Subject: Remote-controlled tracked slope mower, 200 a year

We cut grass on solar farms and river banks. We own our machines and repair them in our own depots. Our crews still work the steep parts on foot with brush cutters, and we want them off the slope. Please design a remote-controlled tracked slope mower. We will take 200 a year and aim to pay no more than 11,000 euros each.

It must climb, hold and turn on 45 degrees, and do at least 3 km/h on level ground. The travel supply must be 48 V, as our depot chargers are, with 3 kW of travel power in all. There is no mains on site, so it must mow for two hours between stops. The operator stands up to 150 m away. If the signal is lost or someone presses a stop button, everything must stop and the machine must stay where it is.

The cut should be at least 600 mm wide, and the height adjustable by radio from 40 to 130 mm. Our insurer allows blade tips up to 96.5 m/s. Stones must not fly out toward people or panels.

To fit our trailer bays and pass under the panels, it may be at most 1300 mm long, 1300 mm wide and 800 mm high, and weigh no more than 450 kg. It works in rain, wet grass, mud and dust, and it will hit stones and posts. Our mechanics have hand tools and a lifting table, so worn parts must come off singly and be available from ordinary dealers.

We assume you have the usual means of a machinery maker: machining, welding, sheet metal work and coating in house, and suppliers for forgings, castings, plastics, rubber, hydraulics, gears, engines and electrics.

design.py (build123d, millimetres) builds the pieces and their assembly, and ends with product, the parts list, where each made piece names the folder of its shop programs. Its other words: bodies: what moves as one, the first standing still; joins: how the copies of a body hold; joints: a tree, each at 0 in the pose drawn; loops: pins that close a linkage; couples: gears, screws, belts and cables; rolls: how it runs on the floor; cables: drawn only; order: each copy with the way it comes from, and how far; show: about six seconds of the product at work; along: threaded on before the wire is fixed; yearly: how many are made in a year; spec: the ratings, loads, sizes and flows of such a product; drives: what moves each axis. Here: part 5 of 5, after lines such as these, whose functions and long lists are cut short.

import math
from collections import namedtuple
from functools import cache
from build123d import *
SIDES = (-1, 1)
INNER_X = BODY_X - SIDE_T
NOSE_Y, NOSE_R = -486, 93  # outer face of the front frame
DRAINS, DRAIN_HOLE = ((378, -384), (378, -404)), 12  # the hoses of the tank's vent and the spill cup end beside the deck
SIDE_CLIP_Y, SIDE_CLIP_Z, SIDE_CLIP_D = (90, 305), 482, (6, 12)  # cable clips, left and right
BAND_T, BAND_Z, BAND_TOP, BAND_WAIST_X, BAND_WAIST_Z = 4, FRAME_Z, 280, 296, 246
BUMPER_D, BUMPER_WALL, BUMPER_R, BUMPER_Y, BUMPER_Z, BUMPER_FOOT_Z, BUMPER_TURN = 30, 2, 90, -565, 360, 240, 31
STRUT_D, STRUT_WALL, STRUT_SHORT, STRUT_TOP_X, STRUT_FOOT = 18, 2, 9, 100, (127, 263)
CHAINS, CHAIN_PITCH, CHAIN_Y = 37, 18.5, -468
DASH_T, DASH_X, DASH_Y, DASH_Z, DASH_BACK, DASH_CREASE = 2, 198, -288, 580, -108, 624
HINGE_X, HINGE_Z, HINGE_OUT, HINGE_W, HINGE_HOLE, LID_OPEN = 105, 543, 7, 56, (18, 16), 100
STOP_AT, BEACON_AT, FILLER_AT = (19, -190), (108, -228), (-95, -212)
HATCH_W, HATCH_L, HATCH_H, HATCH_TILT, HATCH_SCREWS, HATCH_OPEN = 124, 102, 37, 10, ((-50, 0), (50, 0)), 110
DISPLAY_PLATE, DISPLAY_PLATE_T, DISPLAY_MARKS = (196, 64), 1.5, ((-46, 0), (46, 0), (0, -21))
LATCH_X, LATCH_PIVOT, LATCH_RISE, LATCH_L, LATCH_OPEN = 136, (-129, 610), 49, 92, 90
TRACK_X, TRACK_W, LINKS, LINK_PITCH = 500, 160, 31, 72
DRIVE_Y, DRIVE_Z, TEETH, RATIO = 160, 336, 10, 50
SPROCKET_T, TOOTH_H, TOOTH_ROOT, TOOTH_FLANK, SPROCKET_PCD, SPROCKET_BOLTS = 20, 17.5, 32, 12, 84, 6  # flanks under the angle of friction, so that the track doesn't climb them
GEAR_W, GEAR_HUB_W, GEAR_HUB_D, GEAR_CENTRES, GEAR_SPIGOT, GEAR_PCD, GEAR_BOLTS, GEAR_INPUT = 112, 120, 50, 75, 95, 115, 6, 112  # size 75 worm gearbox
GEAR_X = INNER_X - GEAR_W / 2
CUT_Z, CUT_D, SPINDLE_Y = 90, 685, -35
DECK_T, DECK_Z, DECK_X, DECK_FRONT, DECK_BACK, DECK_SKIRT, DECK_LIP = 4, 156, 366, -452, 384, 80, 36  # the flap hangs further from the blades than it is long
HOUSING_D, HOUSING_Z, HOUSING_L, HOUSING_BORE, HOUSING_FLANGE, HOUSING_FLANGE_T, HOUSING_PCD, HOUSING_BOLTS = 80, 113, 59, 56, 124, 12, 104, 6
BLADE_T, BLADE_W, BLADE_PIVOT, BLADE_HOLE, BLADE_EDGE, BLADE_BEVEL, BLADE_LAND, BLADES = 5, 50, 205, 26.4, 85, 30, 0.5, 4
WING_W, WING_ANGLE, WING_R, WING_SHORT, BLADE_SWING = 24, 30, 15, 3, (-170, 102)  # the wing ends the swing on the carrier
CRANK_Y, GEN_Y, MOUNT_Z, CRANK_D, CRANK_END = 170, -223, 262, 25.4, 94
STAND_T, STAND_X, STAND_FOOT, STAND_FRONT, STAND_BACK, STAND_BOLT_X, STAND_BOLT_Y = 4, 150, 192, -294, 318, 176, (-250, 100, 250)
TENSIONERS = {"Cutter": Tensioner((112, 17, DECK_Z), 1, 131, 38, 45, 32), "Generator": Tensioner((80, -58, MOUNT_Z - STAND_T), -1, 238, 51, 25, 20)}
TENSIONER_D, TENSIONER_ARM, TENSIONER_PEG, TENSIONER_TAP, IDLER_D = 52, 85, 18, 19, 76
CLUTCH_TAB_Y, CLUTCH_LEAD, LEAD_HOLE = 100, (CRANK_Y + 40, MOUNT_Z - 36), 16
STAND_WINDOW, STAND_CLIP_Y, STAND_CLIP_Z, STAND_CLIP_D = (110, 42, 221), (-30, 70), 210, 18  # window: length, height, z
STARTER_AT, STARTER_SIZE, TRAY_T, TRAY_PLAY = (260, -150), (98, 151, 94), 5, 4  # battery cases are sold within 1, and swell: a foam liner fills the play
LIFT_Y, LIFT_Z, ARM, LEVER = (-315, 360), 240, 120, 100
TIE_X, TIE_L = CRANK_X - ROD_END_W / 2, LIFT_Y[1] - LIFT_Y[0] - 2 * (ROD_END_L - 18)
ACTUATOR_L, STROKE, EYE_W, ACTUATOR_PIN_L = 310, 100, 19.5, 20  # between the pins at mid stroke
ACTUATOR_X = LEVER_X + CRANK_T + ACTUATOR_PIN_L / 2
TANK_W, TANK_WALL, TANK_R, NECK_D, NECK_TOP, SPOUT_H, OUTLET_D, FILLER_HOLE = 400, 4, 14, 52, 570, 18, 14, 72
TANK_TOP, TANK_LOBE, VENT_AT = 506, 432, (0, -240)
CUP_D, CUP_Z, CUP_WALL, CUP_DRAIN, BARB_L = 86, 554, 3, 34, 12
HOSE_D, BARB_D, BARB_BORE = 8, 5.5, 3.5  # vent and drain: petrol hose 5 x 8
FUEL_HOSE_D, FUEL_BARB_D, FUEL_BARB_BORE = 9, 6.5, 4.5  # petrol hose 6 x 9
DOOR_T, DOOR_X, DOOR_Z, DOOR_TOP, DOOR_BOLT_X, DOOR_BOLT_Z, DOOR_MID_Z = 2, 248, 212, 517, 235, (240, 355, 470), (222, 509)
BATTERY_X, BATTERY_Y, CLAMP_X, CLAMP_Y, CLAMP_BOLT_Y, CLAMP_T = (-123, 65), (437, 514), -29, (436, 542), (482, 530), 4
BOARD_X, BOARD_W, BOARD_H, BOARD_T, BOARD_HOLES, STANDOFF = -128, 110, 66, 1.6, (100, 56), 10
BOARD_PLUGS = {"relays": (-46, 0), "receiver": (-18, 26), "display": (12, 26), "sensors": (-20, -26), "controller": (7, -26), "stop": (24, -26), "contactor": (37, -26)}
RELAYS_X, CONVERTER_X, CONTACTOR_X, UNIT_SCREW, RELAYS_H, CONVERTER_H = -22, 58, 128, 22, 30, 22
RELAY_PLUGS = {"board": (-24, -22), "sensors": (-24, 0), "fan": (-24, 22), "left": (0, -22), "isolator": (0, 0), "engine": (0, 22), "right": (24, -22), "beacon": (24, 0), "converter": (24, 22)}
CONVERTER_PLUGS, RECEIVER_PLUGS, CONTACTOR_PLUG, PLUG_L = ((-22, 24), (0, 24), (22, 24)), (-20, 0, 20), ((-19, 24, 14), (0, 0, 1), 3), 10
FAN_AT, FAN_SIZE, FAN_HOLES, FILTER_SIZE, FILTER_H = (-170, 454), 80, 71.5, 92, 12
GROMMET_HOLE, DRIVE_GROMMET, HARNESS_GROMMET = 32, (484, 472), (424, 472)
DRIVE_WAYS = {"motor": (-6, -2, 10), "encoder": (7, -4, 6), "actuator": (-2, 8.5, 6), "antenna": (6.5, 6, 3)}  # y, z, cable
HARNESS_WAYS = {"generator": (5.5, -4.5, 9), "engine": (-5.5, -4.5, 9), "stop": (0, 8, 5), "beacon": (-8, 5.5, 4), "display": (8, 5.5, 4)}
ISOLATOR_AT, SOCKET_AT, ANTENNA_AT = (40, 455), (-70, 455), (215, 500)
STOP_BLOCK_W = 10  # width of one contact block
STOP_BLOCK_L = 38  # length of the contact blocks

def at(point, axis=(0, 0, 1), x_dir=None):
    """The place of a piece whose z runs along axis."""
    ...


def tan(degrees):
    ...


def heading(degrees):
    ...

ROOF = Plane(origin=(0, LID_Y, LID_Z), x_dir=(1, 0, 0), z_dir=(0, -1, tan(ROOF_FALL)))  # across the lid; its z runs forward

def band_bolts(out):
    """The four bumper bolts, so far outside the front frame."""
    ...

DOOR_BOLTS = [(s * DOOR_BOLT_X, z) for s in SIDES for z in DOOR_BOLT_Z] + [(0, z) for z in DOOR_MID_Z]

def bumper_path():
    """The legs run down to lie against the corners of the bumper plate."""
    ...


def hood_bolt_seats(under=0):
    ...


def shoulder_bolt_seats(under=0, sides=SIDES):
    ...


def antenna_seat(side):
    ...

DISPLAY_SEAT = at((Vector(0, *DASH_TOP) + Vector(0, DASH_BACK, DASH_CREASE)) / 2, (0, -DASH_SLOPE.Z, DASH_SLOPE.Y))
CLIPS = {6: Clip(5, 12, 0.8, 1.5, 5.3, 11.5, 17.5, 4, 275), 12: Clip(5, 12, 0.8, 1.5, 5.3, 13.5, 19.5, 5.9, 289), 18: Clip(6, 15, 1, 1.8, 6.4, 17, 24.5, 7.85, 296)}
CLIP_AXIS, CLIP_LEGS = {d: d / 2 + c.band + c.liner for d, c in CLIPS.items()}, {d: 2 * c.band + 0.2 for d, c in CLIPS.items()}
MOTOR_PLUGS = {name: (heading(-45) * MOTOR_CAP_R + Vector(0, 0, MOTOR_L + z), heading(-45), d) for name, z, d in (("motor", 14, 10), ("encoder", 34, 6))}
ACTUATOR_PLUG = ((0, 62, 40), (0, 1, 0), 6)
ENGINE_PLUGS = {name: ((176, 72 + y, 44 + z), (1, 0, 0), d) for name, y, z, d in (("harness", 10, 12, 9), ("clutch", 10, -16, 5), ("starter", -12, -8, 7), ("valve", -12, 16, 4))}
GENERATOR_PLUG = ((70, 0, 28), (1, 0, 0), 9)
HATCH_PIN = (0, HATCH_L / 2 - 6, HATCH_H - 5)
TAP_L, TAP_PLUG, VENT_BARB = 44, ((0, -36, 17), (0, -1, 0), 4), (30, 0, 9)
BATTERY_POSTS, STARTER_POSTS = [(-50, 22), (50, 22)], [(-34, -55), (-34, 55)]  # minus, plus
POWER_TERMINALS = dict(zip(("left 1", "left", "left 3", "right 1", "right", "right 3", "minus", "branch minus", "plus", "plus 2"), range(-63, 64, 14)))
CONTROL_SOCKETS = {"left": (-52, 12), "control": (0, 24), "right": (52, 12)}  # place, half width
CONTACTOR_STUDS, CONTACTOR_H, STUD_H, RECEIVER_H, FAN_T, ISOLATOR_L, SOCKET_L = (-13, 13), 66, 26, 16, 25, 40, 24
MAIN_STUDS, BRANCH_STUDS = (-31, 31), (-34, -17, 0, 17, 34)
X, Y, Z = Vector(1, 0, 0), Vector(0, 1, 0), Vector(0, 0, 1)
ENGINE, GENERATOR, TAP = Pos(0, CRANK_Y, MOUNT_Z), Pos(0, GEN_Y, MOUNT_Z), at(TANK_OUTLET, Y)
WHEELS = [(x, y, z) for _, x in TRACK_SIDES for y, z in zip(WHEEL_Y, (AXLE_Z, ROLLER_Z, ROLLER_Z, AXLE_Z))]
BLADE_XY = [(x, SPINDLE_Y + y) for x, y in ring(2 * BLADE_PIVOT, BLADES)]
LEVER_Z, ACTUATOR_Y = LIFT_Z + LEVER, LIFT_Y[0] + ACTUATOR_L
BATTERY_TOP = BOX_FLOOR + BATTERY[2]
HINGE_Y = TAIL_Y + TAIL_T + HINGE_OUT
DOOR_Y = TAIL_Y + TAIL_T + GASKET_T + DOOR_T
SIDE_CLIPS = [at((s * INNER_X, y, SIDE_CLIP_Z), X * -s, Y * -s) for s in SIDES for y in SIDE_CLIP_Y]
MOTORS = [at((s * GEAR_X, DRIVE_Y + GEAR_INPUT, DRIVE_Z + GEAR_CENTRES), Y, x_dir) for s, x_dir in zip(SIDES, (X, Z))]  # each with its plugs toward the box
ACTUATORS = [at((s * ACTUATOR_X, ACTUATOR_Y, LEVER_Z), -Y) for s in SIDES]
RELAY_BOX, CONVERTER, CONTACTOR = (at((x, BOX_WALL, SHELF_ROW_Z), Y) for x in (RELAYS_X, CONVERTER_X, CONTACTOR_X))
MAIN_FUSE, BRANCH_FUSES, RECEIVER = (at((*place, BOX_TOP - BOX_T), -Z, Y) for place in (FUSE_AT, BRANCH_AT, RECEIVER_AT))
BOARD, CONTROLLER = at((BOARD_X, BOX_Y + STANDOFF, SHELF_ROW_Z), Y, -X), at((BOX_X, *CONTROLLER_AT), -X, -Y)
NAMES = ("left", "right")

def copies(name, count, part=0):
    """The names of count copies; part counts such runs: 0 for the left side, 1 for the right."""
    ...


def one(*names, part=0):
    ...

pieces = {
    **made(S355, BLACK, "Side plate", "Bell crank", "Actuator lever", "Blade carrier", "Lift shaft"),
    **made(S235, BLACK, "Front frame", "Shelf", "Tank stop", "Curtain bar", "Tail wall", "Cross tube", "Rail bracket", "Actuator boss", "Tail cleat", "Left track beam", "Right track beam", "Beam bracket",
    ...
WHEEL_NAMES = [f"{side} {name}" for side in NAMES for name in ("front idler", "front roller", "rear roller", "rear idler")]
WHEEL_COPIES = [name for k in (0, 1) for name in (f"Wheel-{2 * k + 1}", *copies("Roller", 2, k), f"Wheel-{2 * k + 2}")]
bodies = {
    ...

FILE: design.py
    **{f"{side} actuator rod": one("Lift actuator rod", part=k) for k, side in enumerate(NAMES)},
    "deck": one("Deck", "Deck ring", "Debris flap", "Flap strip", "Spindle housing", "Engine stand", "Engine", "Engine cowl", "Muffler", "Clutch field", "Generator", "Cutter belt", "Generator belt", "Starter battery", "Starter tray", "Starter liner", "Battery strap", "Battery pad", "Stand grommet", "Service cover", "Tail pipe", "Deck hanger", "Deck chain rod",
                "Cutter tensioner", "Generator tensioner")
    + [c for name, count in (("Deck post", 4), ("Deck post bolt", 8), ("Deck pin", 4), ("Tensioner bolt", 2), ("Flap bolt", 4), ("Flap nut", 4), ("Housing bolt", HOUSING_BOLTS), ("Spindle bearing outer ring", 2), ("Stand bolt", 6), ("Stand nut", 6), ("Engine bolt", 4),
                             ("Generator bolt", 4), ("Battery strap bolt", 2), ("Battery strap nut", 2), ("Cover bolt", 4), ("Cover nut", 4), ("Stand clip", 2), ("Stand clip liner", 2), ("Stand clip screw", 2), ("Stand clip nut", 2),
                             ("Deck hanger bolt", 6), ("Deck hanger nut", 6), ("Deck rod nut", 2), ("Deck chain", CHAINS + 1)) for c in copies(name, count)],
    "crankshaft": one("Crankshaft", "Crank pulley", "Clutch rotor", "Crank bolt"),
    "generator rotor": one("Generator rotor"),
    **{f"{name.lower()} {part}": one(f"{name} {part}") for name in TENSIONERS for part in ("tensioner arm", "idler")},
    "cutter": one("Spindle", "Spindle spacer", "Spindle key", "Spindle pulley", "Spindle washer", "Spindle bolt", "Blade carrier") + copies("Spindle bearing inner ring", 2)
    + [c for name in ("Carrier bolt", "Blade bush", "Blade bolt", "Blade washer", "Blade nut") for c in copies(name, 4)],
    **{f"blade {k + 1}": one("Blade", part=k) for k in range(BLADES)},
    "lid": one("Lid", "Lid end") + copies("Latch keeper", 2) + copies("Keeper screw, thread lock", 4) + copies("Lid hinge wing", 2) + copies("Hinge screw", 4, 1) + copies("Hinge nut", 4, 1),
    **{f"{side} latch": one("Latch strap", part=k) for k, side in enumerate(NAMES)},
    "filler flap": one("Filler flap"),
    "filler cap": one("Filler cap"),
    "stop button": one("Emergency stop head"),
}


def joined(kind, first, *others):
    return [[first, other, kind] for group in others for other in ([group] if isinstance(group, str) else group)]


def paired(kind, firsts, seconds):
    """Each of the firsts takes its share of the seconds."""
    return [[firsts[k * len(firsts) // len(seconds)], other, kind] for k, other in enumerate(seconds)]


BEAMS, SHOULDERS, STRUTS = (one(f"Left {name}", f"Right {name}") for name in ("track beam", "shoulder", "strut"))
joins = [  # seams in steel are MIG-welded
    *[j for k in (0, 1) for j in joined("weld", f"Side plate-{k + 1}", one("Front frame", "Tail wall", "Cross tube", "Nose wall"), one("Rail bracket", "Actuator boss", part=k))],
    *joined("weld", "Front frame-1", one("Shelf", "Curtain bar", "Nose wall")),
    *joined("weld", "Shelf-1", copies("Tank stop", 2)), *joined("weld", "Muffler-1", "Tail pipe-1"),
    *joined("weld", "Nose wall-1", copies("Mesh stud", 4)),  # stud-welded
    *joined("weld", "Tail wall-1", one("Box shell", "Box plain side", "Box controller side"), copies("Tail cleat", 2)),
    *joined("weld", "Box shell-1", one("Box plain side", "Box controller side", "Battery tray", "Cross tube")),
    *paired("weld", BEAMS, copies("Beam bracket", 4)), *paired("weld", BEAMS, copies("Tension lug", 8)), *paired("weld", copies("Beam bracket", 4), copies("Beam nut", 16)),
    *paired("weld", copies("Lift shaft", 2), copies("Bell crank", 4)), *joined("weld", "Lift shaft-1", copies("Actuator lever", 2)),
    *joined("weld", "Deck-1", "Deck ring-1"),
    *joined("weld", "Rail tube-1", one("Grip tube", "Hood tab", "Dash tab"), *(copies(name, 2) for name in ("Rail post", "Rail foot", "Dash cleat", "Rail cleat"))),
    *joined("weld", "Grip tube-1", copies("Rail post", 2)),
    *joined("weld", "Bumper plate-1", "Bumper tube-1", STRUTS, copies("Bumper pad", 2)), *joined("weld", "Bumper tube-1", STRUTS),
    *joined("weld", "Bumper tube-1", copies("Bumper cap", 2)), *joined("weld", "Lid-1", "Lid end-1"),
    *paired("weld", copies("Rail bracket", 2), copies("Rail nut", 4)),
    *paired("weld", ["Rail cleat-1", "Tail cleat-1", "Rail cleat-2", "Tail cleat-2"], copies("Shoulder nut", 4)),
    *paired("weld", ["Hood tab-1", *2 * SHOULDERS[:1], *2 * SHOULDERS[1:]], copies("Hood nut", 5)),
    *paired("weld", ["Dash tab-1", *copies("Dash cleat", 2)], copies("Dash nut", 3)),
    *joined("weld", "Fuel tank-1", "Filler spout-1"),  # spin-welded
    *paired("press", WHEEL_COPIES, copies("Wheel bearing outer ring", 16)), *joined("press", "Spindle-1", copies("Spindle bearing inner ring", 2)),
    *paired("press", copies("Pivot housing", 4), copies("Pivot bush", 4)), *paired("press", copies("Bell crank", 4), copies("Crank bush", 4)),
    *joined("press", "Deck-1", copies("Flap nut", 4), copies("Battery strap nut", 2), copies("Cover nut", 4), copies("Deck hanger nut", 6)),
    *joined("press", "Shelf-1", copies("Tank nut", 2)),
    *joined("press", "Box shell-1", copies("Board standoff", 4), copies("Clamp nut", 2)),
    *joined("press", "Tail wall-1", copies("Door nut", len(DOOR_BOLTS)), copies("Hinge nut", 4)), *joined("press", "Lid end-1", copies("Hinge nut", 4, 1)),
    *joined("press", "Fuel tank-1", one("Fuel tap", "Vent valve", "Spill cup")), *joined("glue", "Battery strap-1", "Battery pad-1"), *joined("glue", "Tank strap-1", "Tank pad-1"),
    *joined("glue", "Nose wall-1", "Edge trim-1"), *joined("glue", "Door-1", "Door gasket-1"), *joined("glue", "Starter tray-1", "Starter liner-1"), *joined("glue", "Battery tray-1", "Battery liner-1"),
    *joined("glue", "Spindle housing-1", copies("Spindle bearing outer ring", 2)),  # retaining compound, which sets after the spindle's bolt is tight
    *joined("press", "Shelf-1", copies("Hose grommet", 2)), *joined("press", "Box plain side-1", "Grommet-1"), *joined("press", "Box controller side-1", "Grommet-2", "Harness grommet-1"),
    *joined("glue", "Beacon base-1", "Beacon lens-1"),  # sold as one, the lens fixed on its base by the beacon's maker
]


def hinge(name, on_body, moves, point, axis, **more):
    return {"name": name, "type": "hinge", "on": on_body, "moves": moves, "at": list(point), "axis": list(axis), **more}


joints = [
    *[hinge(f"{side} track", "frame", f"{side} sprocket", (s * TRACK_X, DRIVE_Y, DRIVE_Z), X) for s, side in zip(SIDES, NAMES)],
    *[hinge(f"{side} rotor", "frame", f"{side} rotor", (s * GEAR_X, DRIVE_Y + GEAR_INPUT, DRIVE_Z + GEAR_CENTRES), Y) for s, side in zip(SIDES, NAMES)],
    *[hinge(name, "frame", name, place, X) for name, place in zip(WHEEL_NAMES, WHEELS)],  # the idlers' axles are also set along their slots
    *[hinge(name, "frame", name, (0, y, LIFT_Z), -X) for name, y in zip(("front lift shaft", "rear lift shaft"), LIFT_Y)],
    hinge("deck pins", "front lift shaft", "deck", (0, LIFT_Y[0] - ARM, LIFT_Z), X),
    *[hinge(f"{side} tie rod", "front lift shaft", f"{side} tie rod", (s * TIE_X, LIFT_Y[0], LEVER_Z), X) for s, side in zip(SIDES, NAMES)],
    *[hinge(f"{side} actuator swing", "frame", f"{side} actuator", (s * ACTUATOR_X, ACTUATOR_Y, LEVER_Z), X) for s, side in zip(SIDES, NAMES)],
    {"name": "deck lift", "type": "slide", "on": "left actuator", "moves": "left actuator rod", "at": [-ACTUATOR_X, LIFT_Y[0], LEVER_Z], "axis": list(Y), "range": [-STROKE / 2, STROKE / 2]},
    {"name": "right actuator stroke", "type": "slide", "on": "right actuator", "moves": "right actuator rod", "at": [ACTUATOR_X, LIFT_Y[0], LEVER_Z], "axis": list(Y)},
    hinge("engine", "deck", "crankshaft", (0, CRANK_Y, MOUNT_Z), -Z),  # engine and generator are also set along their slots
    hinge("cutter", "deck", "cutter", (0, SPINDLE_Y, HOUSING_Z), -Z),
    hinge("generator", "deck", "generator rotor", (0, GEN_Y, MOUNT_Z), -Z),
    *[hinge(f"{name.lower()} tensioner", "deck", f"{name.lower()} tensioner arm", t.foot, Z * -t.way, range=[0, t.swing], holds_by=one(f"{name} tensioner", f"{name} tensioner arm")) for name, t in TENSIONERS.items()],
    *[hinge(f"{name.lower()} idler", f"{name.lower()} tensioner arm", f"{name.lower()} idler", Vector(t.foot) + heading(t.angle) * TENSIONER_ARM + Z * t.way * (t.height - t.width / 2), -Z) for name, t in TENSIONERS.items()],
    *[hinge(f"blade {k + 1}", "cutter", f"blade {k + 1}", (x, y, CUT_Z), Z, range=list(BLADE_SWING), holds_by="load") for k, (x, y) in enumerate(BLADE_XY)],  # held out by their own centrifugal force
    # The rubber straps are stretched to hook and unhook them
    *[hinge(f"{side} latch", "frame", f"{side} latch", (s * LATCH_X, *LATCH_PIVOT), X, range=[0, LATCH_OPEN], holds_by=one("Latch strap", "Latch keeper", part=k)) for k, (s, side) in enumerate(zip(SIDES, NAMES))],
    hinge("lid", "frame", "lid", (0, HINGE_Y, HINGE_Z), -X, range=[0, LID_OPEN], after={f"{side} latch": LATCH_OPEN for side in NAMES}, holds_by=one("Lid hinge base", "Lid hinge wing")),
    hinge("filler flap", "frame", "filler flap", Vector(*FILLER_AT, DASH_Z) + Vector(HATCH_PIN), -X, range=[0, HATCH_OPEN], holds_by=one("Filler hatch", "Filler flap")),
    {"name": "filler cap", "type": "screw", "on": "frame", "moves": "filler cap", "at": [*FILLER_AT, NECK_TOP + SPOUT_H], "axis": list(Z), "pitch": 3, "range": [0, 1080], "comes_out": True, "after": {"filler flap": HATCH_OPEN}},
    {"name": "stop button", "type": "slide", "on": "frame", "moves": "stop button", "at": [*STOP_AT, DASH_Z], "axis": list(-Z), "range": [0, 5], "holds_by": one("Emergency stop button", "Emergency stop head")},
]
loops = [
    {"between": ["deck", "rear lift shaft"], "at": [0, LIFT_Y[1] - ARM, LIFT_Z], "axis": list(X)},
    *[{"between": [f"{side} tie rod", "rear lift shaft"], "at": [s * TIE_X, LIFT_Y[1], LEVER_Z], "axis": list(X)} for s, side in zip(SIDES, NAMES)],
    *[{"between": [f"{side} actuator rod", "front lift shaft"], "at": [s * ACTUATOR_X, LIFT_Y[0], LEVER_Z], "axis": list(X)} for s, side in zip(SIDES, NAMES)],
]
couples = [
    *[{"follows": f"{side} rotor", "drive": f"{side} track", "ratio": RATIO, "between": one("Worm", "Worm wheel", part=k), "unit": True} for k, side in enumerate(NAMES)],
    *[{"follows": name, "drive": f"{NAMES[k // 4]} track", "between": [WHEEL_COPIES[k], f"Sprocket-{k // 4 + 1}"], "belt": f"Track-{k // 4 + 1}"} for k, name in enumerate(WHEEL_NAMES)],
    {"follows": "cutter", "drive": "engine", "between": one("Spindle pulley", "Clutch rotor"), "belt": "Cutter belt-1"},  # with the clutch closed; open, it brakes the cutter
    {"follows": "generator", "drive": "engine", "between": one("Generator rotor", "Crank pulley"), "belt": "Generator belt-1"},
    *[{"follows": f"{name.lower()} idler", "drive": "engine", "between": one(f"{name} idler", pulley), "belt": f"{name} belt-1", "crossed": True} for name, pulley in zip(TENSIONERS, ("Clutch rotor", "Crank pulley"))],
]


def put(names, way=None, travel=60, **more):
    return {"put": [names] if isinstance(names, str) else names, **({"from": list(way), "travel": travel} if way is not None else {}), **more}


def via(names, *moves):
    """Several straight moves, from the place outward."""
    return {"put": [names] if isinstance(names, str) else names, "path": [list(move) for move in moves]}


def each(name, seats, first=1, way=1, travel=40):
    """Copies that each come along the axis of their own seat."""
    return [put(f"{name}-{first + k}", Plane(seat).z_dir * way, travel) for k, seat in enumerate(seats)]


def group(name, *steps):
    return {"group": name, "steps": list(steps)}


def wheel_steps(n):
    rings = lambda k: one("Wheel bearing inner ring", "Wheel bearing outer ring", part=2 * n + k)
    return [group(f"wheel {n + 1}", put(WHEEL_COPIES[n]), put(rings(0), -X, 30), put(f"Axle-{n + 1}", X, 100), put(rings(1), X, 50),
                  *[put(one("Wheel spacer", part=2 * n + k), X * s, 30) for k, s in enumerate(SIDES)]), put(f"@wheel {n + 1}", -Z, 140)]


def beam_steps(k):
    """A track beam with its wheels and tensioners."""
    out, pick = X * SIDES[k], lambda name, which: [copies(name, 4, k)[i] for i in which]
    brackets = [step for n in (2 * k, 2 * k + 1) for step in (group(f"beam bracket {n + 1}", put(one("Beam bracket", part=n)), put(copies("Beam nut", 4, n), out)), put(f"@beam bracket {n + 1}", -out))]
    return group(f"{NAMES[k]} beam", put(BEAMS[k]), *brackets, put(pick("Tension lug", (0, 2)), -X), put(pick("Tension lug", (1, 3)), X),
                 *[put(pick(name, which), way * sign, travel) for which, way in (((0, 1), Y), ((2, 3), -Y)) for name, sign, travel in (("Tension screw", 1, 41), ("Tension lock nut", -1, 30))],
                 *[step for n in range(4 * k, 4 * k + 4) for step in wheel_steps(n)],
                 *[put(pick(name, which), way) for which, way in (((0, 2), -X), ((1, 3), X)) for name in ("Roller bolt", "Tension block", "Idler bolt")])


def drive_steps(k):
    out, side = X * SIDES[k], NAMES[k]
    return [group(f"{side} gearmotor", put(one("Gearbox", "Worm wheel", "Worm", part=k)), put(one("Track motor", "Track motor rotor", part=k), Y), put(copies("Motor bolt", 4, k), Y, 260)),
            via(f"@{side} gearmotor", out * -8, Z * 300), put(copies("Gearbox bolt", GEAR_BOLTS, k), out)]

def track_steps(k):
    out, side = X * SIDES[k], NAMES[k]
    ends = [put(one(name, part=2 * k + n), out * s, travel) for n, s in enumerate(SIDES) for name, travel in (("Drive washer", 20), ("Drive bolt", 40))]
    return [beam_steps(k), put(f"@{side} beam", out, 100), put(copies("Beam bolt", 8, k), -out),
            group(f"{side} sprocket", put(one("Drive shaft", part=k)), put(copies("Drive key", 2, k), Y), put(one("Sprocket hub", part=k), out, 120),
                  put(one("Sprocket", part=k), out, 70), put(copies("Sprocket bolt", SPROCKET_BOLTS, k), out)),
            put(f"@{side} sprocket", out, 160), *ends,
            put(one("Track", part=k), in_place="wound")]  # endless: levered over the wheels with the idlers run back


def lift_steps(k):
    """A lift shaft with its cranks, deck posts and pivots."""
    name = ("front", "rear")[k] + " lift shaft"
    sided = lambda piece, travel: [put(copy, X * s, travel) for s, copy in zip(SIDES, copies(piece, 2, k))]
    return [group(name, put(one("Lift shaft", part=k)), *sided("Bell crank", 160), *sided("Actuator lever", 90)[:2 - 2 * k], *sided("Crank bush", 20),
                  *sided("Deck post", 20), *[put(copy, X * -s) for s, copy in zip(SIDES, copies("Deck pin", 2, k))],
                  *[step for n, s in zip((2 * k, 2 * k + 1), SIDES) for step in (group(f"pivot {n + 1}", put(one("Pivot housing", part=n)), put(one("Pivot bush", part=n), X * -s)), put(f"@pivot {n + 1}", X * s))]),
            put(f"@{name}", -Z, 320), *[put(copies("Pivot bolt", 3, k + 2 * i), X * s) for i, s in enumerate(SIDES)]]


def linkage_steps(k):
    out, side, ends = X * SIDES[k], NAMES[k], list(zip((2 * k, 2 * k + 1), (-Y, Y)))
    return [group(f"{side} tie rod", put(one("Tie rod", part=k)), *[put(one(*names, part=n), way) for n, way in ends for names in (["Tie rod nut"], ["Rod end", "Rod end ball"])]),
            via(f"@{side} tie rod", out * -80, Z * 300), put(copies("Rod end bolt, thread lock", 2, k), -out)]


def both(name, way, travel=60):
    """A left and a right copy, each from its own side (way 1) or from the middle (way -1)."""
    return [put(copy, X * s * way, travel) for s, copy in zip(SIDES, copies(name, 2))]


SHOULDER_SEATS, HOOD_SEATS = shoulder_bolt_seats(), hood_bolt_seats()
order = [
    put("Side plate-1"), put("Cross tube-1", X), group("tail", put("Tail wall-1"), put(copies("Door nut", len(DOOR_BOLTS)) + copies("Hinge nut", 4), -Y)), put("@tail", X), put("Front frame-1", X), put("Side plate-2", X),
    group("shelf", put("Shelf-1"), put(copies("Tank stop", 2), Z), put(copies("Tank nut", 2), -Z)), put("@shelf", Y, 150), put("Curtain bar-1", -Z),
    group("nose", put("Nose wall-1"), put(copies("Mesh stud", 4), Y)), put("@nose", -Y, 150),
    *[step for k, s in enumerate(SIDES) for step in (group(f"{NAMES[k]} bracket", put(one("Rail bracket", part=k)), put(copies("Rail nut", 2, k), -Z)), put(f"@{NAMES[k]} bracket", X * -s))], *both("Actuator boss", -1),
    group("box", put("Box shell-1"), put(copies("Clamp nut", 2), -Z), put(copies("Board standoff", 4), -Y), put("Battery tray-1", Y, 200), put("Box plain side-1", -X), put("Box controller side-1", X)),
    via("@box", Y * -5, Z * 8, Y * -15, Z * 330),
    *[step for k in (0, 1) for step in (group(f"tail cleat {k + 1}", put(one("Tail cleat", part=k)), *each("Shoulder nut", [SHOULDER_SEATS[2 * k + 1]], 2 * k + 2, -1, 12)), put(f"@tail cleat {k + 1}", -Y))],
    put("Vent mesh-1", Y, 20), put(copies("Mesh nut", 4), Y, 20), put("Edge trim-1", -Y, 130),
    put(copies("Grommet", 2) + ["Harness grommet-1"], X, 20),
    put(one("Control board", "Relay box", "Converter", "Contactor"), Y, 200), put(copies("Board screw", 4), Y), put(copies("Wall unit screw, thread lock", 6), -Y),
    via(one("Main fuse", "Branch fuses", "Receiver"), Z * -10, Y * 130), put(copies("Top unit screw", 6), Z),
    via("Motor controller-1", X * -10, Y * 180), via(copies("Controller screw, thread lock", 4), X * 100, Z * 340),
    *[put(one("Lift actuator", "Lift actuator rod", part=k), X * -s) for k, s in enumerate(SIDES)], *both("Actuator base pin", -1),
    *lift_steps(0), *lift_steps(1), *both("Actuator rod pin", 1, 100), *drive_steps(0), *drive_steps(1), *track_steps(0), *track_steps(1), *linkage_steps(0), *linkage_steps(1),
    put(copies("Left cable clip", 2) + copies("Left clip liner", 2), X, 30), put(copies("Right cable clip", 2) + copies("Right clip liner", 2), -X, 30), *each("Clip screw, thread lock", SIDE_CLIPS),
    group("deck", put("Deck-1"), put("Deck ring-1", -Z), put(copies("Battery strap nut", 2), -Z), put(copies("Cover nut", 4) + copies("Deck hanger nut", 6), Z), put(copies("Flap nut", 4), -Y, 6),
          group("spindle", put("Spindle housing-1"), put(one("Spindle bearing inner ring", "Spindle bearing outer ring"), -Z), put("Spindle spacer-1", Z),
                put(one("Spindle bearing inner ring", "Spindle bearing outer ring", part=1), Z), put("Spindle-1", -Z, 110), put("Spindle key-1", X)),
          put("@spindle", -Z, 140), put(copies("Housing bolt", HOUSING_BOLTS), Z), *[put(name, Z) for name in one("Spindle pulley", "Spindle washer", "Spindle bolt")],
          put(one("Cutter tensioner", "Cutter tensioner arm", "Cutter idler"), Z), put("Tensioner bolt-1", -Z),
          group("cutter", put("Blade carrier-1"), *[put(copies(name, BLADES), -Z) for name in ("Blade", "Blade bush", "Blade bolt")], *[put(copies(name, BLADES), Z) for name in ("Blade washer", "Blade nut")]),
          group("power unit", put("Engine stand-1"), put("Stand grommet-1", X, 20), put(copies("Stand clip", 2) + copies("Stand clip liner", 2), X), put(copies("Stand clip screw", 2), X), put(copies("Stand clip nut", 2), -X),
                put(one("Generator tensioner", "Generator tensioner arm", "Generator idler"), -Z, 110), put("Tensioner bolt-2", Z),
                group("engine", put(one("Engine", "Engine cowl", "Muffler", "Crankshaft")), put("Tail pipe-1", -X)), put("@engine", Z, 140), put(copies("Engine bolt", 4), -Z), put("Crank pulley-1", -Z, 110),
                put(one("Generator", "Generator rotor"), Z), put(copies("Generator bolt", 4), -Z), put("Generator belt-1", in_place="wound"),  # both belts are endless, and laid on with their tensioners swung back
                put(one("Clutch field", "Clutch rotor"), -Z, 110), put("Crank bolt-1", -Z)),
          put("@power unit", Z, 120), put(copies("Stand bolt", 6), Z, 24), put(copies("Stand nut", 6), -Z), put("Cutter belt-1", in_place="wound"),
          put("Service cover-1", -Z), put(copies("Cover bolt", 4), -Z), put("@cutter", -Z), put(copies("Carrier bolt", 4), -Z),
          put("Starter tray-1", Z), put("Starter liner-1", Z), put("Starter battery-1", Z), group("strap", put("Battery strap-1"), put("Battery pad-1", -Z, 110)), put("@strap", Z, 110),
          put(copies("Battery strap bolt", 2), Z, 20), put("Debris flap-1", Y), put("Flap strip-1", Y), put(copies("Flap bolt", 4), Y)),
    put("@deck", -Z, 560), put(copies("Deck post bolt", 8), -Z),
    put(copies("Hose grommet", 2), Z, 20), put("Heat shield-1", Z, 150), *[put(copies("Shield bolt", 2, k), X * -s) for k, s in enumerate(SIDES)],
    group("tank", put("Fuel tank-1"), put("Spill cup-1", Z), put(one("Filler spout", "Filler cap"), Z), put("Fuel tap-1", Y), put("Vent valve-1", Z)), put("@tank", Z, 350),
    group("tank strap", put("Tank strap-1"), put("Tank pad-1", -Z, 160)), put("@tank strap", Z, 200), put(copies("Tank bolt", 2), Z),
    group("rail", put("Rail tube-1"), put(copies("Rail post", 2), Z), put("Grip tube-1", Z), put(copies("Rail foot", 2), -Z), put("Dash tab-1", Z, 4), put("Hood tab-1", -Y), *both("Dash cleat", -1), *both("Rail cleat", 1),
          put(copies("Dash nut", 3), -Z, 12), *each("Hood nut", HOOD_SEATS[:1], way=-1, travel=12), *[put(f"Shoulder nut-{k + 1}", -Plane(SHOULDER_SEATS[k]).z_dir, 12) for k in (0, 2)]),
    put("@rail", Z, 200), put(copies("Rail bolt", 4), Z, 200),
    *[step for k, s in enumerate(SIDES) for step in (
        group(f"{NAMES[k]} shoulder", put(SHOULDERS[k]), *each("Hood nut", HOOD_SEATS[1 + 2 * k:3 + 2 * k], 2 + 2 * k, -1), *each("Antenna", [antenna_seat(s)], k + 1), *each("Antenna nut", [antenna_seat(s)], k + 1, -1)),
        put(f"@{NAMES[k]} shoulder", Z, 120), put(copies("Skirt bolt", 4, k), X * s))],
    *each("Shoulder bolt", SHOULDER_SEATS),
    via("Hood-1", Vector(0, -12, 10), Vector(0, -160, 0)), *each("Hood centre bolt", HOOD_SEATS[:1]), *each("Hood washer", HOOD_SEATS[1:]), *each("Hood bolt, thread lock", HOOD_SEATS[1:]),
    group("dash", put("Dash-1"), put("Stop button guard-1", Z), put(one("Emergency stop button", "Emergency stop head"), Z), put("Emergency stop nut-1", -Z), put("Emergency stop contacts-1", -Z),
          put(one("Beacon base", "Beacon lens"), Z), put(one("Filler hatch", "Filler flap"), Z), put(copies("Dash unit screw", 4), -Z),
          put("Display plate-1", Plane(DISPLAY_SEAT).z_dir, 30), put(one("Display", "Display glass"), Plane(DISPLAY_SEAT).z_dir, 30), put(copies("Display screw", 2), -Plane(DISPLAY_SEAT).z_dir), put("Blanking plug-1", Plane(DISPLAY_SEAT).z_dir, 20),
          *[put(one("Latch anchor", "Latch strap", part=k), -Y, 12) for k in (0, 1)], put(copies("Anchor screw, thread lock", 4), Y)),
    put("@dash", Z, 120), put(copies("Dash bolt", 3), Z),
    group("lid", put("Lid-1"), put("Lid end-1", Y), put(copies("Hinge nut", 4, 1), -Y), put(copies("Latch keeper", 2), ROOF.y_dir), put(copies("Keeper screw, thread lock", 4), -ROOF.y_dir)),
    put("@lid", Z, 120), *[put(one("Lid hinge base", "Lid hinge wing", part=k), Y) for k in (0, 1)], put(copies("Hinge screw", 8), Y),
    via("Battery liner-1", Z * (TRAY_T + 1), Y * 200), put(copies("Clamp rod", 2), -Z, 240), *[via(copies("Battery", 2, k), Z * (TRAY_T + 1), Y * 200) for k in (0, 1)], via("Battery clamp-1", Z * 18, Y * 180), via(copies("Clamp top nut", 2), Z * 14, Y * 180),
    group("door", put("Door-1"), put(one("Isolator", "Charging socket"), Y), put(copies("Panel nut", 2), -Y), put("Box fan-1", -Y), put("Air filter-1", Y), put(copies("Fan screw", 4), Y), put("Door gasket-1", -Y)),
    put("@door", Y), put(copies("Door bolt", len(DOOR_BOLTS)), Y),
    group("bumper", put("Bumper plate-1"), *both("Bumper pad", 1, 20), put(STRUTS, -Y), put("Bumper tube-1", Vector(0, BUMPER_Y - NOSE_Y + BAND_T, BUMPER_Z - STRUT_FOOT[1]).normalized()),
          *[put(f"Bumper cap-{k + 1}", (end - knee).normalized(), 20) for k, (end, knee) in enumerate((bumper_path()[:2], bumper_path()[:1:-1]))]),
    put("@bumper", -Y, 150), *each("Bumper bolt", band_bolts(BAND_T)),
    group("curtain", put("Chain hanger-1"), put(copies("Chain", CHAINS), -Z), put("Chain rod-1", X, 720), *both("Chain rod nut", 1, 20)),
    put("@curtain", -Z, 130), put(copies("Hanger screw, thread lock", 6), -Y),
    group("deck curtain", put("Deck hanger-1"), put(copies("Deck chain", CHAINS + 1), -Z), put("Deck chain rod-1", X, 730), *both("Deck rod nut", 1, 20)),
    put("@deck curtain", -Z, 130), put(copies("Deck hanger bolt", 6), -Z),
]


def cable(d, *route, finish="black rubber"):
    """A cable along straight runs, bent at 3.3 diameters. Its route has corners, lists of them (the last is run backward), and the names of the bodies that they lie on."""
    body, corners_on = "frame", []
    for item in route:
        if isinstance(item, str):
            body = item
        else:
            points = item[::-1 if item is route[-1] else 1] if isinstance(item, list) else [item]
            corners_on += [(body, Vector(point)) for point in points]
    ways = [(b - a).normalized() for (_, a), (_, b) in zip(corners_on, corners_on[1:])]
    through = [(*corners_on[0], ways[0])]
    for (body, corner), before, after in zip(corners_on[1:], ways, ways[1:]):
        setback = 3.3 * d * tan(before.get_angle(after) / 2)
        through += [(body, corner - before * setback, before), (body, corner + after * setback, after)]
    return {"d": d, "finish": finish, "through": [[body, [round(c, 1) for c in point], [round(c, 3) for c in way]] for body, point, way in through + [(*corners_on[-1], ways[-1])]]}


def post(column, row, pole):
    """Where a lug lies on a post of a traction battery; the back row is turned round."""
    return Vector(BATTERY_X[column], BATTERY_Y[row], BATTERY_TOP + 7) + Vector(BATTERY_POSTS[pole]) * (1 - 2 * row)


def spot(seat, *point):
    return Plane(seat).from_local_coords(point)


def lead(seat, point, run, way=Z):
    """A terminal at that point of a unit, and the lead's first corner, so far on."""
    return [spot(seat, *Vector(point) + Vector(way) * k) for k in (0, run)]


def plugged(seat, socket, run):
    point, way, _ = socket
    return lead(seat, Vector(point) + Vector(way) * PLUG_L, run, way)


def relay(name, run):
    return lead(RELAY_BOX, (*RELAY_PLUGS[name], RELAYS_H + PLUG_L), run)


def converter(k, run):
    return lead(CONVERTER, (*CONVERTER_PLUGS[k], CONVERTER_H + PLUG_L), run)


def receiver(k, run):
    return lead(RECEIVER, (0, RECEIVER_PLUGS[k], RECEIVER_H + PLUG_L), run)


def board(name, run):
    return lead(BOARD, (*BOARD_PLUGS[name], BOARD_T), run)


def power(name):
    return spot(CONTROLLER, POWER_TERMINALS[name], 97, 36)


def signal(name):
    return spot(CONTROLLER, CONTROL_SOCKETS[name][0], 91, 11)


def gland(side, name, *reach):
    """Corners in line with a cable's way through a grommet of the box, so far from the middle."""
    (y, z), (u, v, _) = (DRIVE_GROMMET, DRIVE_WAYS[name]) if name in DRIVE_WAYS else (HARNESS_GROMMET, HARNESS_WAYS[name])
    return [(side * x, y + u, z + v) for x in reach]


def side_clips(side, front, rear, dx=0, dz=0):
    """Two corners in line with the clips on a side plate."""
    d = SIDE_CLIP_D[side > 0]
    return [(side * (INNER_X - CLIP_AXIS[d]) + dx, y, SIDE_CLIP_Z + CLIPS[d].reach + dz) for y in (front, rear)]


def stand_clips(front, rear, dx, dz):
    """Two corners in line with the clips on the engine stand."""
    return [(STAND_X + CLIP_AXIS[STAND_CLIP_D] + dx, y, STAND_CLIP_Z + CLIPS[STAND_CLIP_D].reach + dz) for y in (front, rear)]


RED, MINUS, PLUS, HOSE_END_Z = "red rubber", 0, 1, 200
FUSE_OUT, FUSE_IN = (spot(MAIN_FUSE, 0, v, STUD_H) for v in MAIN_STUDS)
FROM_CHARGER, FROM_GENERATOR, BATTERY_BUS, TO_CONVERTER, SWITCHED_IN = (spot(BRANCH_FUSES, 0, v, STUD_H) for v in BRANCH_STUDS)
MAIN_IN, MAIN_OUT = (spot(CONTACTOR, u, 0, CONTACTOR_H) for u in CONTACTOR_STUDS)
ISOLATOR, SOCKET, FAN = (at((x, DOOR_Y - depth, z), -Y) for (x, z), depth in ((ISOLATOR_AT, ISOLATOR_L), (SOCKET_AT, SOCKET_L), (FAN_AT, DOOR_T + FAN_T)))  # their inner ends
STARTER_MINUS, STARTER_PLUS = (Vector(*STARTER_AT, DECK_Z + STARTER_SIZE[2] + 7) + Vector(place) for place in STARTER_POSTS)

# Supply rails
#   48 V, 125 A peak: four 12 V 20 Ah batteries in series > main fuse 125 A > isolator, pole A > contactor > motor controller; 16 mm2.
#   56 V, 45 A: generator > branch fuse 60 A > the batteries' side of the isolator; 2 x 6 mm2. Its regulator lets the batteries take 6 A at most.
#     The charging socket joins it by the 10 A fuse, and charges with the machine switched off.
#     The minus cores of both go on to the controller's minus terminal, and the regulator's sensor pair to the main fuse's holder
#   13.8 V, 30 A: isolator, pole A > branch fuse 15 A > converter > relay box and its fuses > control board, receiver, display and fan; 2 x 2.5 mm2 to the relay box.
#     The starter battery is charged from this rail through the isolator's pole B and the engine harness, 2.5 mm2, with a 30 A fuse at the battery's stud on the starter solenoid.
#     With the isolator off the rail is dead, and the engine stops.
#   12 V, 150 A for seconds: starter battery > starter solenoid, back through the crankcase; 16 mm2.
#   5 V, 2 A for the throttle servo, and 3.3 V, 0.1 A: the control board's two regulators.
#   Run, 13.8 V, 1.3 A, fused 2 A: board > both NC contacts of the stop button > board > the receiver's fail-safe contact > the board's run relay > the coils of all six relays and of the board's delay relay, and the controller's stop input.
#     The delay relay feeds the contactor's coil from the same fuse, ahead of the loop, and drops out one second after the loop opens.
#     When the loop opens, the clutch brakes the cutter, the lift stands, the magneto is shorted and the fuel valve shuts. The controller slows the tracks within that second and closes their brakes;
#     then the contactor opens, which closes them even if the controller has failed.
#     The run relay holds itself, and stays off until the operator arms it again by radio with the sticks centred.
# Loads and inputs
#   Track motors, 60 A peak each: the controller's two channels, 3 x 6 mm2. Their brakes, encoders and Hall sensors: the controller's encoder sockets, one screened cable each.
#   Lift actuators, 5 A each: relays 1 and 2 (up, down). Their potentiometers go by the same cables, and from the relay box to the board by the sensor cable.
#   Blade clutch, 4 A: relay 3. Starter solenoid: relay 4. Ignition and fuel valve: relay 5, which shorts the magneto when it is dead. Throttle servo and speed sensor: the board, by the sensor cable.
#     All of these run in the engine harness; clutch and valve have their own leads from the engine's sockets.
#   Beacon: relay 6. Display: the board's serial port. Box fan: a fuse of the relay box. Gyro: on the board. Receiver: the board's SBUS input, with two antennas.
cables = [
    # battery links and the main circuit; the door's leads have loops that let it stand aside
    cable(7, post(1, 0, MINUS), (-29, 459, 422), post(0, 0, PLUS)),
    cable(7, post(0, 0, MINUS), (-173, 477, 414), post(0, 1, PLUS)),
    cable(7, post(0, 1, MINUS), (-29, 493, 422), post(1, 1, PLUS)),
    cable(7, post(1, 0, PLUS), (125, 474, 443), FUSE_IN, finish=RED),
    cable(7, FUSE_OUT, (46, 499, 454), (-14, 496, 415), (-33, 531, 448), lead(ISOLATOR, (-11, 0, -7), 31, -X), finish=RED),
    cable(7, lead(ISOLATOR, (11, 0, -7), 82, X), (170, 531, 455), (152, 497, 458), MAIN_IN, finish=RED),
    cable(7, MAIN_OUT, (152, 449, 453), (169, 438, 439), power("plus"), finish=RED),
    cable(7, post(1, 1, MINUS), (171, 466, 433), power("minus")),
    # charging and the 13.8 V rail
    cable(5, FUSE_OUT, (41, 514, 475), BATTERY_BUS, finish=RED),
    cable(5, lead(SOCKET, (0, 0, 0), 9), (-98, 476, 424), (-90, 448, 428), (-58, 470, 448), FROM_CHARGER),
    cable(5, MAIN_IN, (60, 495, 474), SWITCHED_IN, finish=RED),
    cable(5, TO_CONVERTER, (45, 472, 461), converter(1, 8), finish=RED),
    cable(5, power("branch minus"), (175, 444, 432), (121, 444, 434), converter(2, 18)),
    cable(7, converter(0, 7), (53, 478, 449), (-14, 476, 453), relay("converter", 7)),
    cable(7, lead(ISOLATOR, (0, 0, 0), 11), (45, 479, 415), (-44, 490, 429), relay("isolator", 10)),
    # control
    cable(5, relay("board", 24), (-71, 447, 469), board("relays", 16)),
    cable(4, relay("sensors", 8), (-56, 451, 458), board("sensors", 20)),
    cable(4, receiver(1, 22), (-89, 461, 469), board("receiver", 16)),
    cable(5, board("controller", 27), (-71, 448, 441), (87, 480, 440), (197, 475, 434), signal("control")),
    cable(3, board("contactor", 18), (-150, 426, 431), (59, 436, 430), plugged(CONTACTOR, CONTACTOR_PLUG, 11)),
    cable(3, lead(FAN, (30, 30, 0), 7), (-155, 469, 433), (-155, 459, 425), (-69, 446, 437), relay("fan", 12)),
    cable(3, lead(antenna_seat(-1), (0, 0, -12), 8, -Z), (-235, 493, 493), gland(-1, "antenna", 239, 215), (-148, 494, 468), (-109, 498, 463), receiver(0, 14)),
    cable(3, lead(antenna_seat(1), (0, 0, -12), 8, -Z), (234, 494, 494), gland(1, "antenna", 241, 215), (129, 492, 473), (-33, 499, 462), receiver(2, 13)),
    # track motors and lift
    cable(10, power("left"), (35, 509, 433), (-51, 497, 437), gland(-1, "motor", 212, 236), plugged(MOTORS[0], MOTOR_PLUGS["motor"], 18)),
    cable(10, power("right"), gland(1, "motor", 178, 228), plugged(MOTORS[1], MOTOR_PLUGS["motor"], 19)),
    cable(6, signal("left"), (197, 529, 435), (35, 518, 463), (-91, 505, 465), gland(-1, "encoder", 214, 228), plugged(MOTORS[0], MOTOR_PLUGS["encoder"], 14)),
    cable(6, signal("right"), (203, 442, 430), (194, 481, 448), gland(1, "encoder", 202, 228), plugged(MOTORS[1], MOTOR_PLUGS["encoder"], 14)),
    cable(6, "left actuator", plugged(ACTUATORS[0], ACTUATOR_PLUG, 12), "frame", side_clips(-1, 22, 323), (-329, 388, 488), gland(-1, "actuator", 235, 214), (-129, 472, 482), relay("left", 19)),
    cable(6, "right actuator", plugged(ACTUATORS[1], ACTUATOR_PLUG, 12), "frame", side_clips(1, 22, 326, 3, 0), (328, 407, 495), gland(1, "actuator", 233, 207), (127, 470, 482), relay("right", 20)),
    # deck: each that comes from the frame has a loop for the deck's travel
    cable(9, "deck", plugged(GENERATOR, GENERATOR_PLUG, 73), stand_clips(-49, 93, 0, -4.3), (184, 182, 298), "frame", (215, 284, 383), (243, 359, 429), gland(1, "generator", 265, 205), (121, 494, 441), (15, 481, 465), FROM_GENERATOR),
    cable(9, "deck", plugged(ENGINE, ENGINE_PLUGS["harness"], 25), (221, 258, 349), "frame", (253, 290, 475), (257, 324, 476), gland(1, "engine", 257, 206), (128, 439, 427), (17, 474, 416), relay("engine", 22)),
    cable(5, "deck", (57, *CLUTCH_LEAD), (205, *CLUTCH_LEAD), (215, 250, 255), plugged(ENGINE, ENGINE_PLUGS["clutch"], 20)),
    cable(7, "deck", STARTER_PLUS, (216, -85, 260), stand_clips(-54, 87, 3.7, 3.6), (204, 182, 274), plugged(ENGINE, ENGINE_PLUGS["starter"], 34), finish=RED),
    cable(7, "deck", STARTER_MINUS, (194, -129, 257), stand_clips(-46, 96, -3.7, 3.6), (158, 111, 268), spot(ENGINE, 112, -64, 16)),
    cable(4, plugged(TAP, TAP_PLUG, 35), (176, -273, 367), "deck", (194, -113, 353), (219, 111, 333), plugged(ENGINE, ENGINE_PLUGS["valve"], 45)),
    cable(FUEL_HOSE_D, lead(TAP, (0, 0, TAP_L), 8), "deck", (219, -112, 320), lead(ENGINE, (149, -228, 68), 85, X)),  # fuel hose
    # tank and dash
    cable(HOSE_D, lead(Pos(*VENT_AT, TANK_TOP), VENT_BARB, 164, X), (271, -300, 437), lead(Pos(*DRAINS[0]), (0, 0, HOSE_END_Z), 127)),  # vent hose
    cable(HOSE_D, lead(Pos(*FILLER_AT, CUP_Z), (CUP_DRAIN, 0, -BARB_L), 30, -Z), (204, -234, 512), (320, -341, 404), lead(Pos(*DRAINS[1]), (0, 0, HOSE_END_Z), 99)),  # drain hose
    cable(5, lead(Pos(*STOP_AT, DASH_Z), (STOP_BLOCK_W / 2, STOP_BLOCK_L / 2, -37), 21, Y), (203, -158, 540), (265, -118, 530), side_clips(1, 65, 325, -2.5, 2.5), (318, 386, 491), gland(1, "stop", 230, 202), (127, 456, 479), (-102, 455, 455), board("stop", 22)),
    cable(4, lead(Pos(*BEACON_AT, DASH_Z), (0, 0, 0), 14, -Z), (303, -93, 507), side_clips(1, 31, 325, -3.4, -2), (318, 370, 486), gland(1, "beacon", 230, 214), (118, 433, 491), relay("beacon", 18)),
    cable(4, lead(DISPLAY_SEAT, (0, 0, DISPLAY_PLATE_T - 16), 15, -Z), (47, -80, 602), (143, -118, 548), (265, -135, 501), side_clips(1, 29, 325, 0.2, -4.1), (295, 410, 480), gland(1, "display", 239, 214), (139, 441, 491), board("display", 31)),
]

product = {
    "name": "Remote-controlled tracked slope mower",
    "yearly": 200,
    "pieces": pieces,
    "bodies": bodies,
    "joins": joins,
    "joints": joints,
    "loops": loops,
    "couples": couples,
    "drives": [
        *[{"joint": f"{side} track", "by": one("Track motor", "Track motor rotor", part=k), "rated": 175, "peak": 290, "speed": 465, "brake": True} for k, side in enumerate(NAMES)],
        {"joint": "deck lift", "by": one("Lift actuator", "Lift actuator rod"), "rated": 2500, "peak": 3000, "speed": 7, "brake": True},
        {"joint": "engine", "by": one("Engine", "Crankshaft"), "rated": 31, "peak": 38, "speed": 21600},
    ],
    # It travels on its two tracks, which the sprockets drive and on which all eight wheels run; it steers by their difference
    "rolls": {"along": [0, -1, 0], "wheels": [[name, WHEEL_COPIES[k]] for k, name in enumerate(WHEEL_NAMES) if "idler" in name], "driven_by": "left front idler"},
    "cables": cables,
    "order": order,
    "show": [
        {"move": {"deck lift": 49, "left track": 120, "right track": 120}, "seconds": 1.5},
        {"move": {"deck lift": -45, "engine": 720}, "seconds": 1.5},
        {"move": {"left track": 480, "right track": 480, "engine": 3600}, "seconds": 2.5, "steady": True},
        {"move": {"deck lift": 0, "left track": 600, "right track": 600, "engine": 4320}, "seconds": 1},
    ],
    "spec": {"size": [1160, 1160, 690], "grams": 385000, "volts": 48, "watts": 3000, "use": "vehicle, outdoor",
             "flows": [{"of": "petrol", "in": [*FILLER_AT, TANK_TOP + 20], "out": list(spot(TAP, 0, 0, TAP_L - 3)), "bore": 4}],
             "loads": [*[{"joint": f"{side} track", "newton_metres": 290} for side in NAMES], {"joint": "cutter", "newton_metres": 50}]},
}
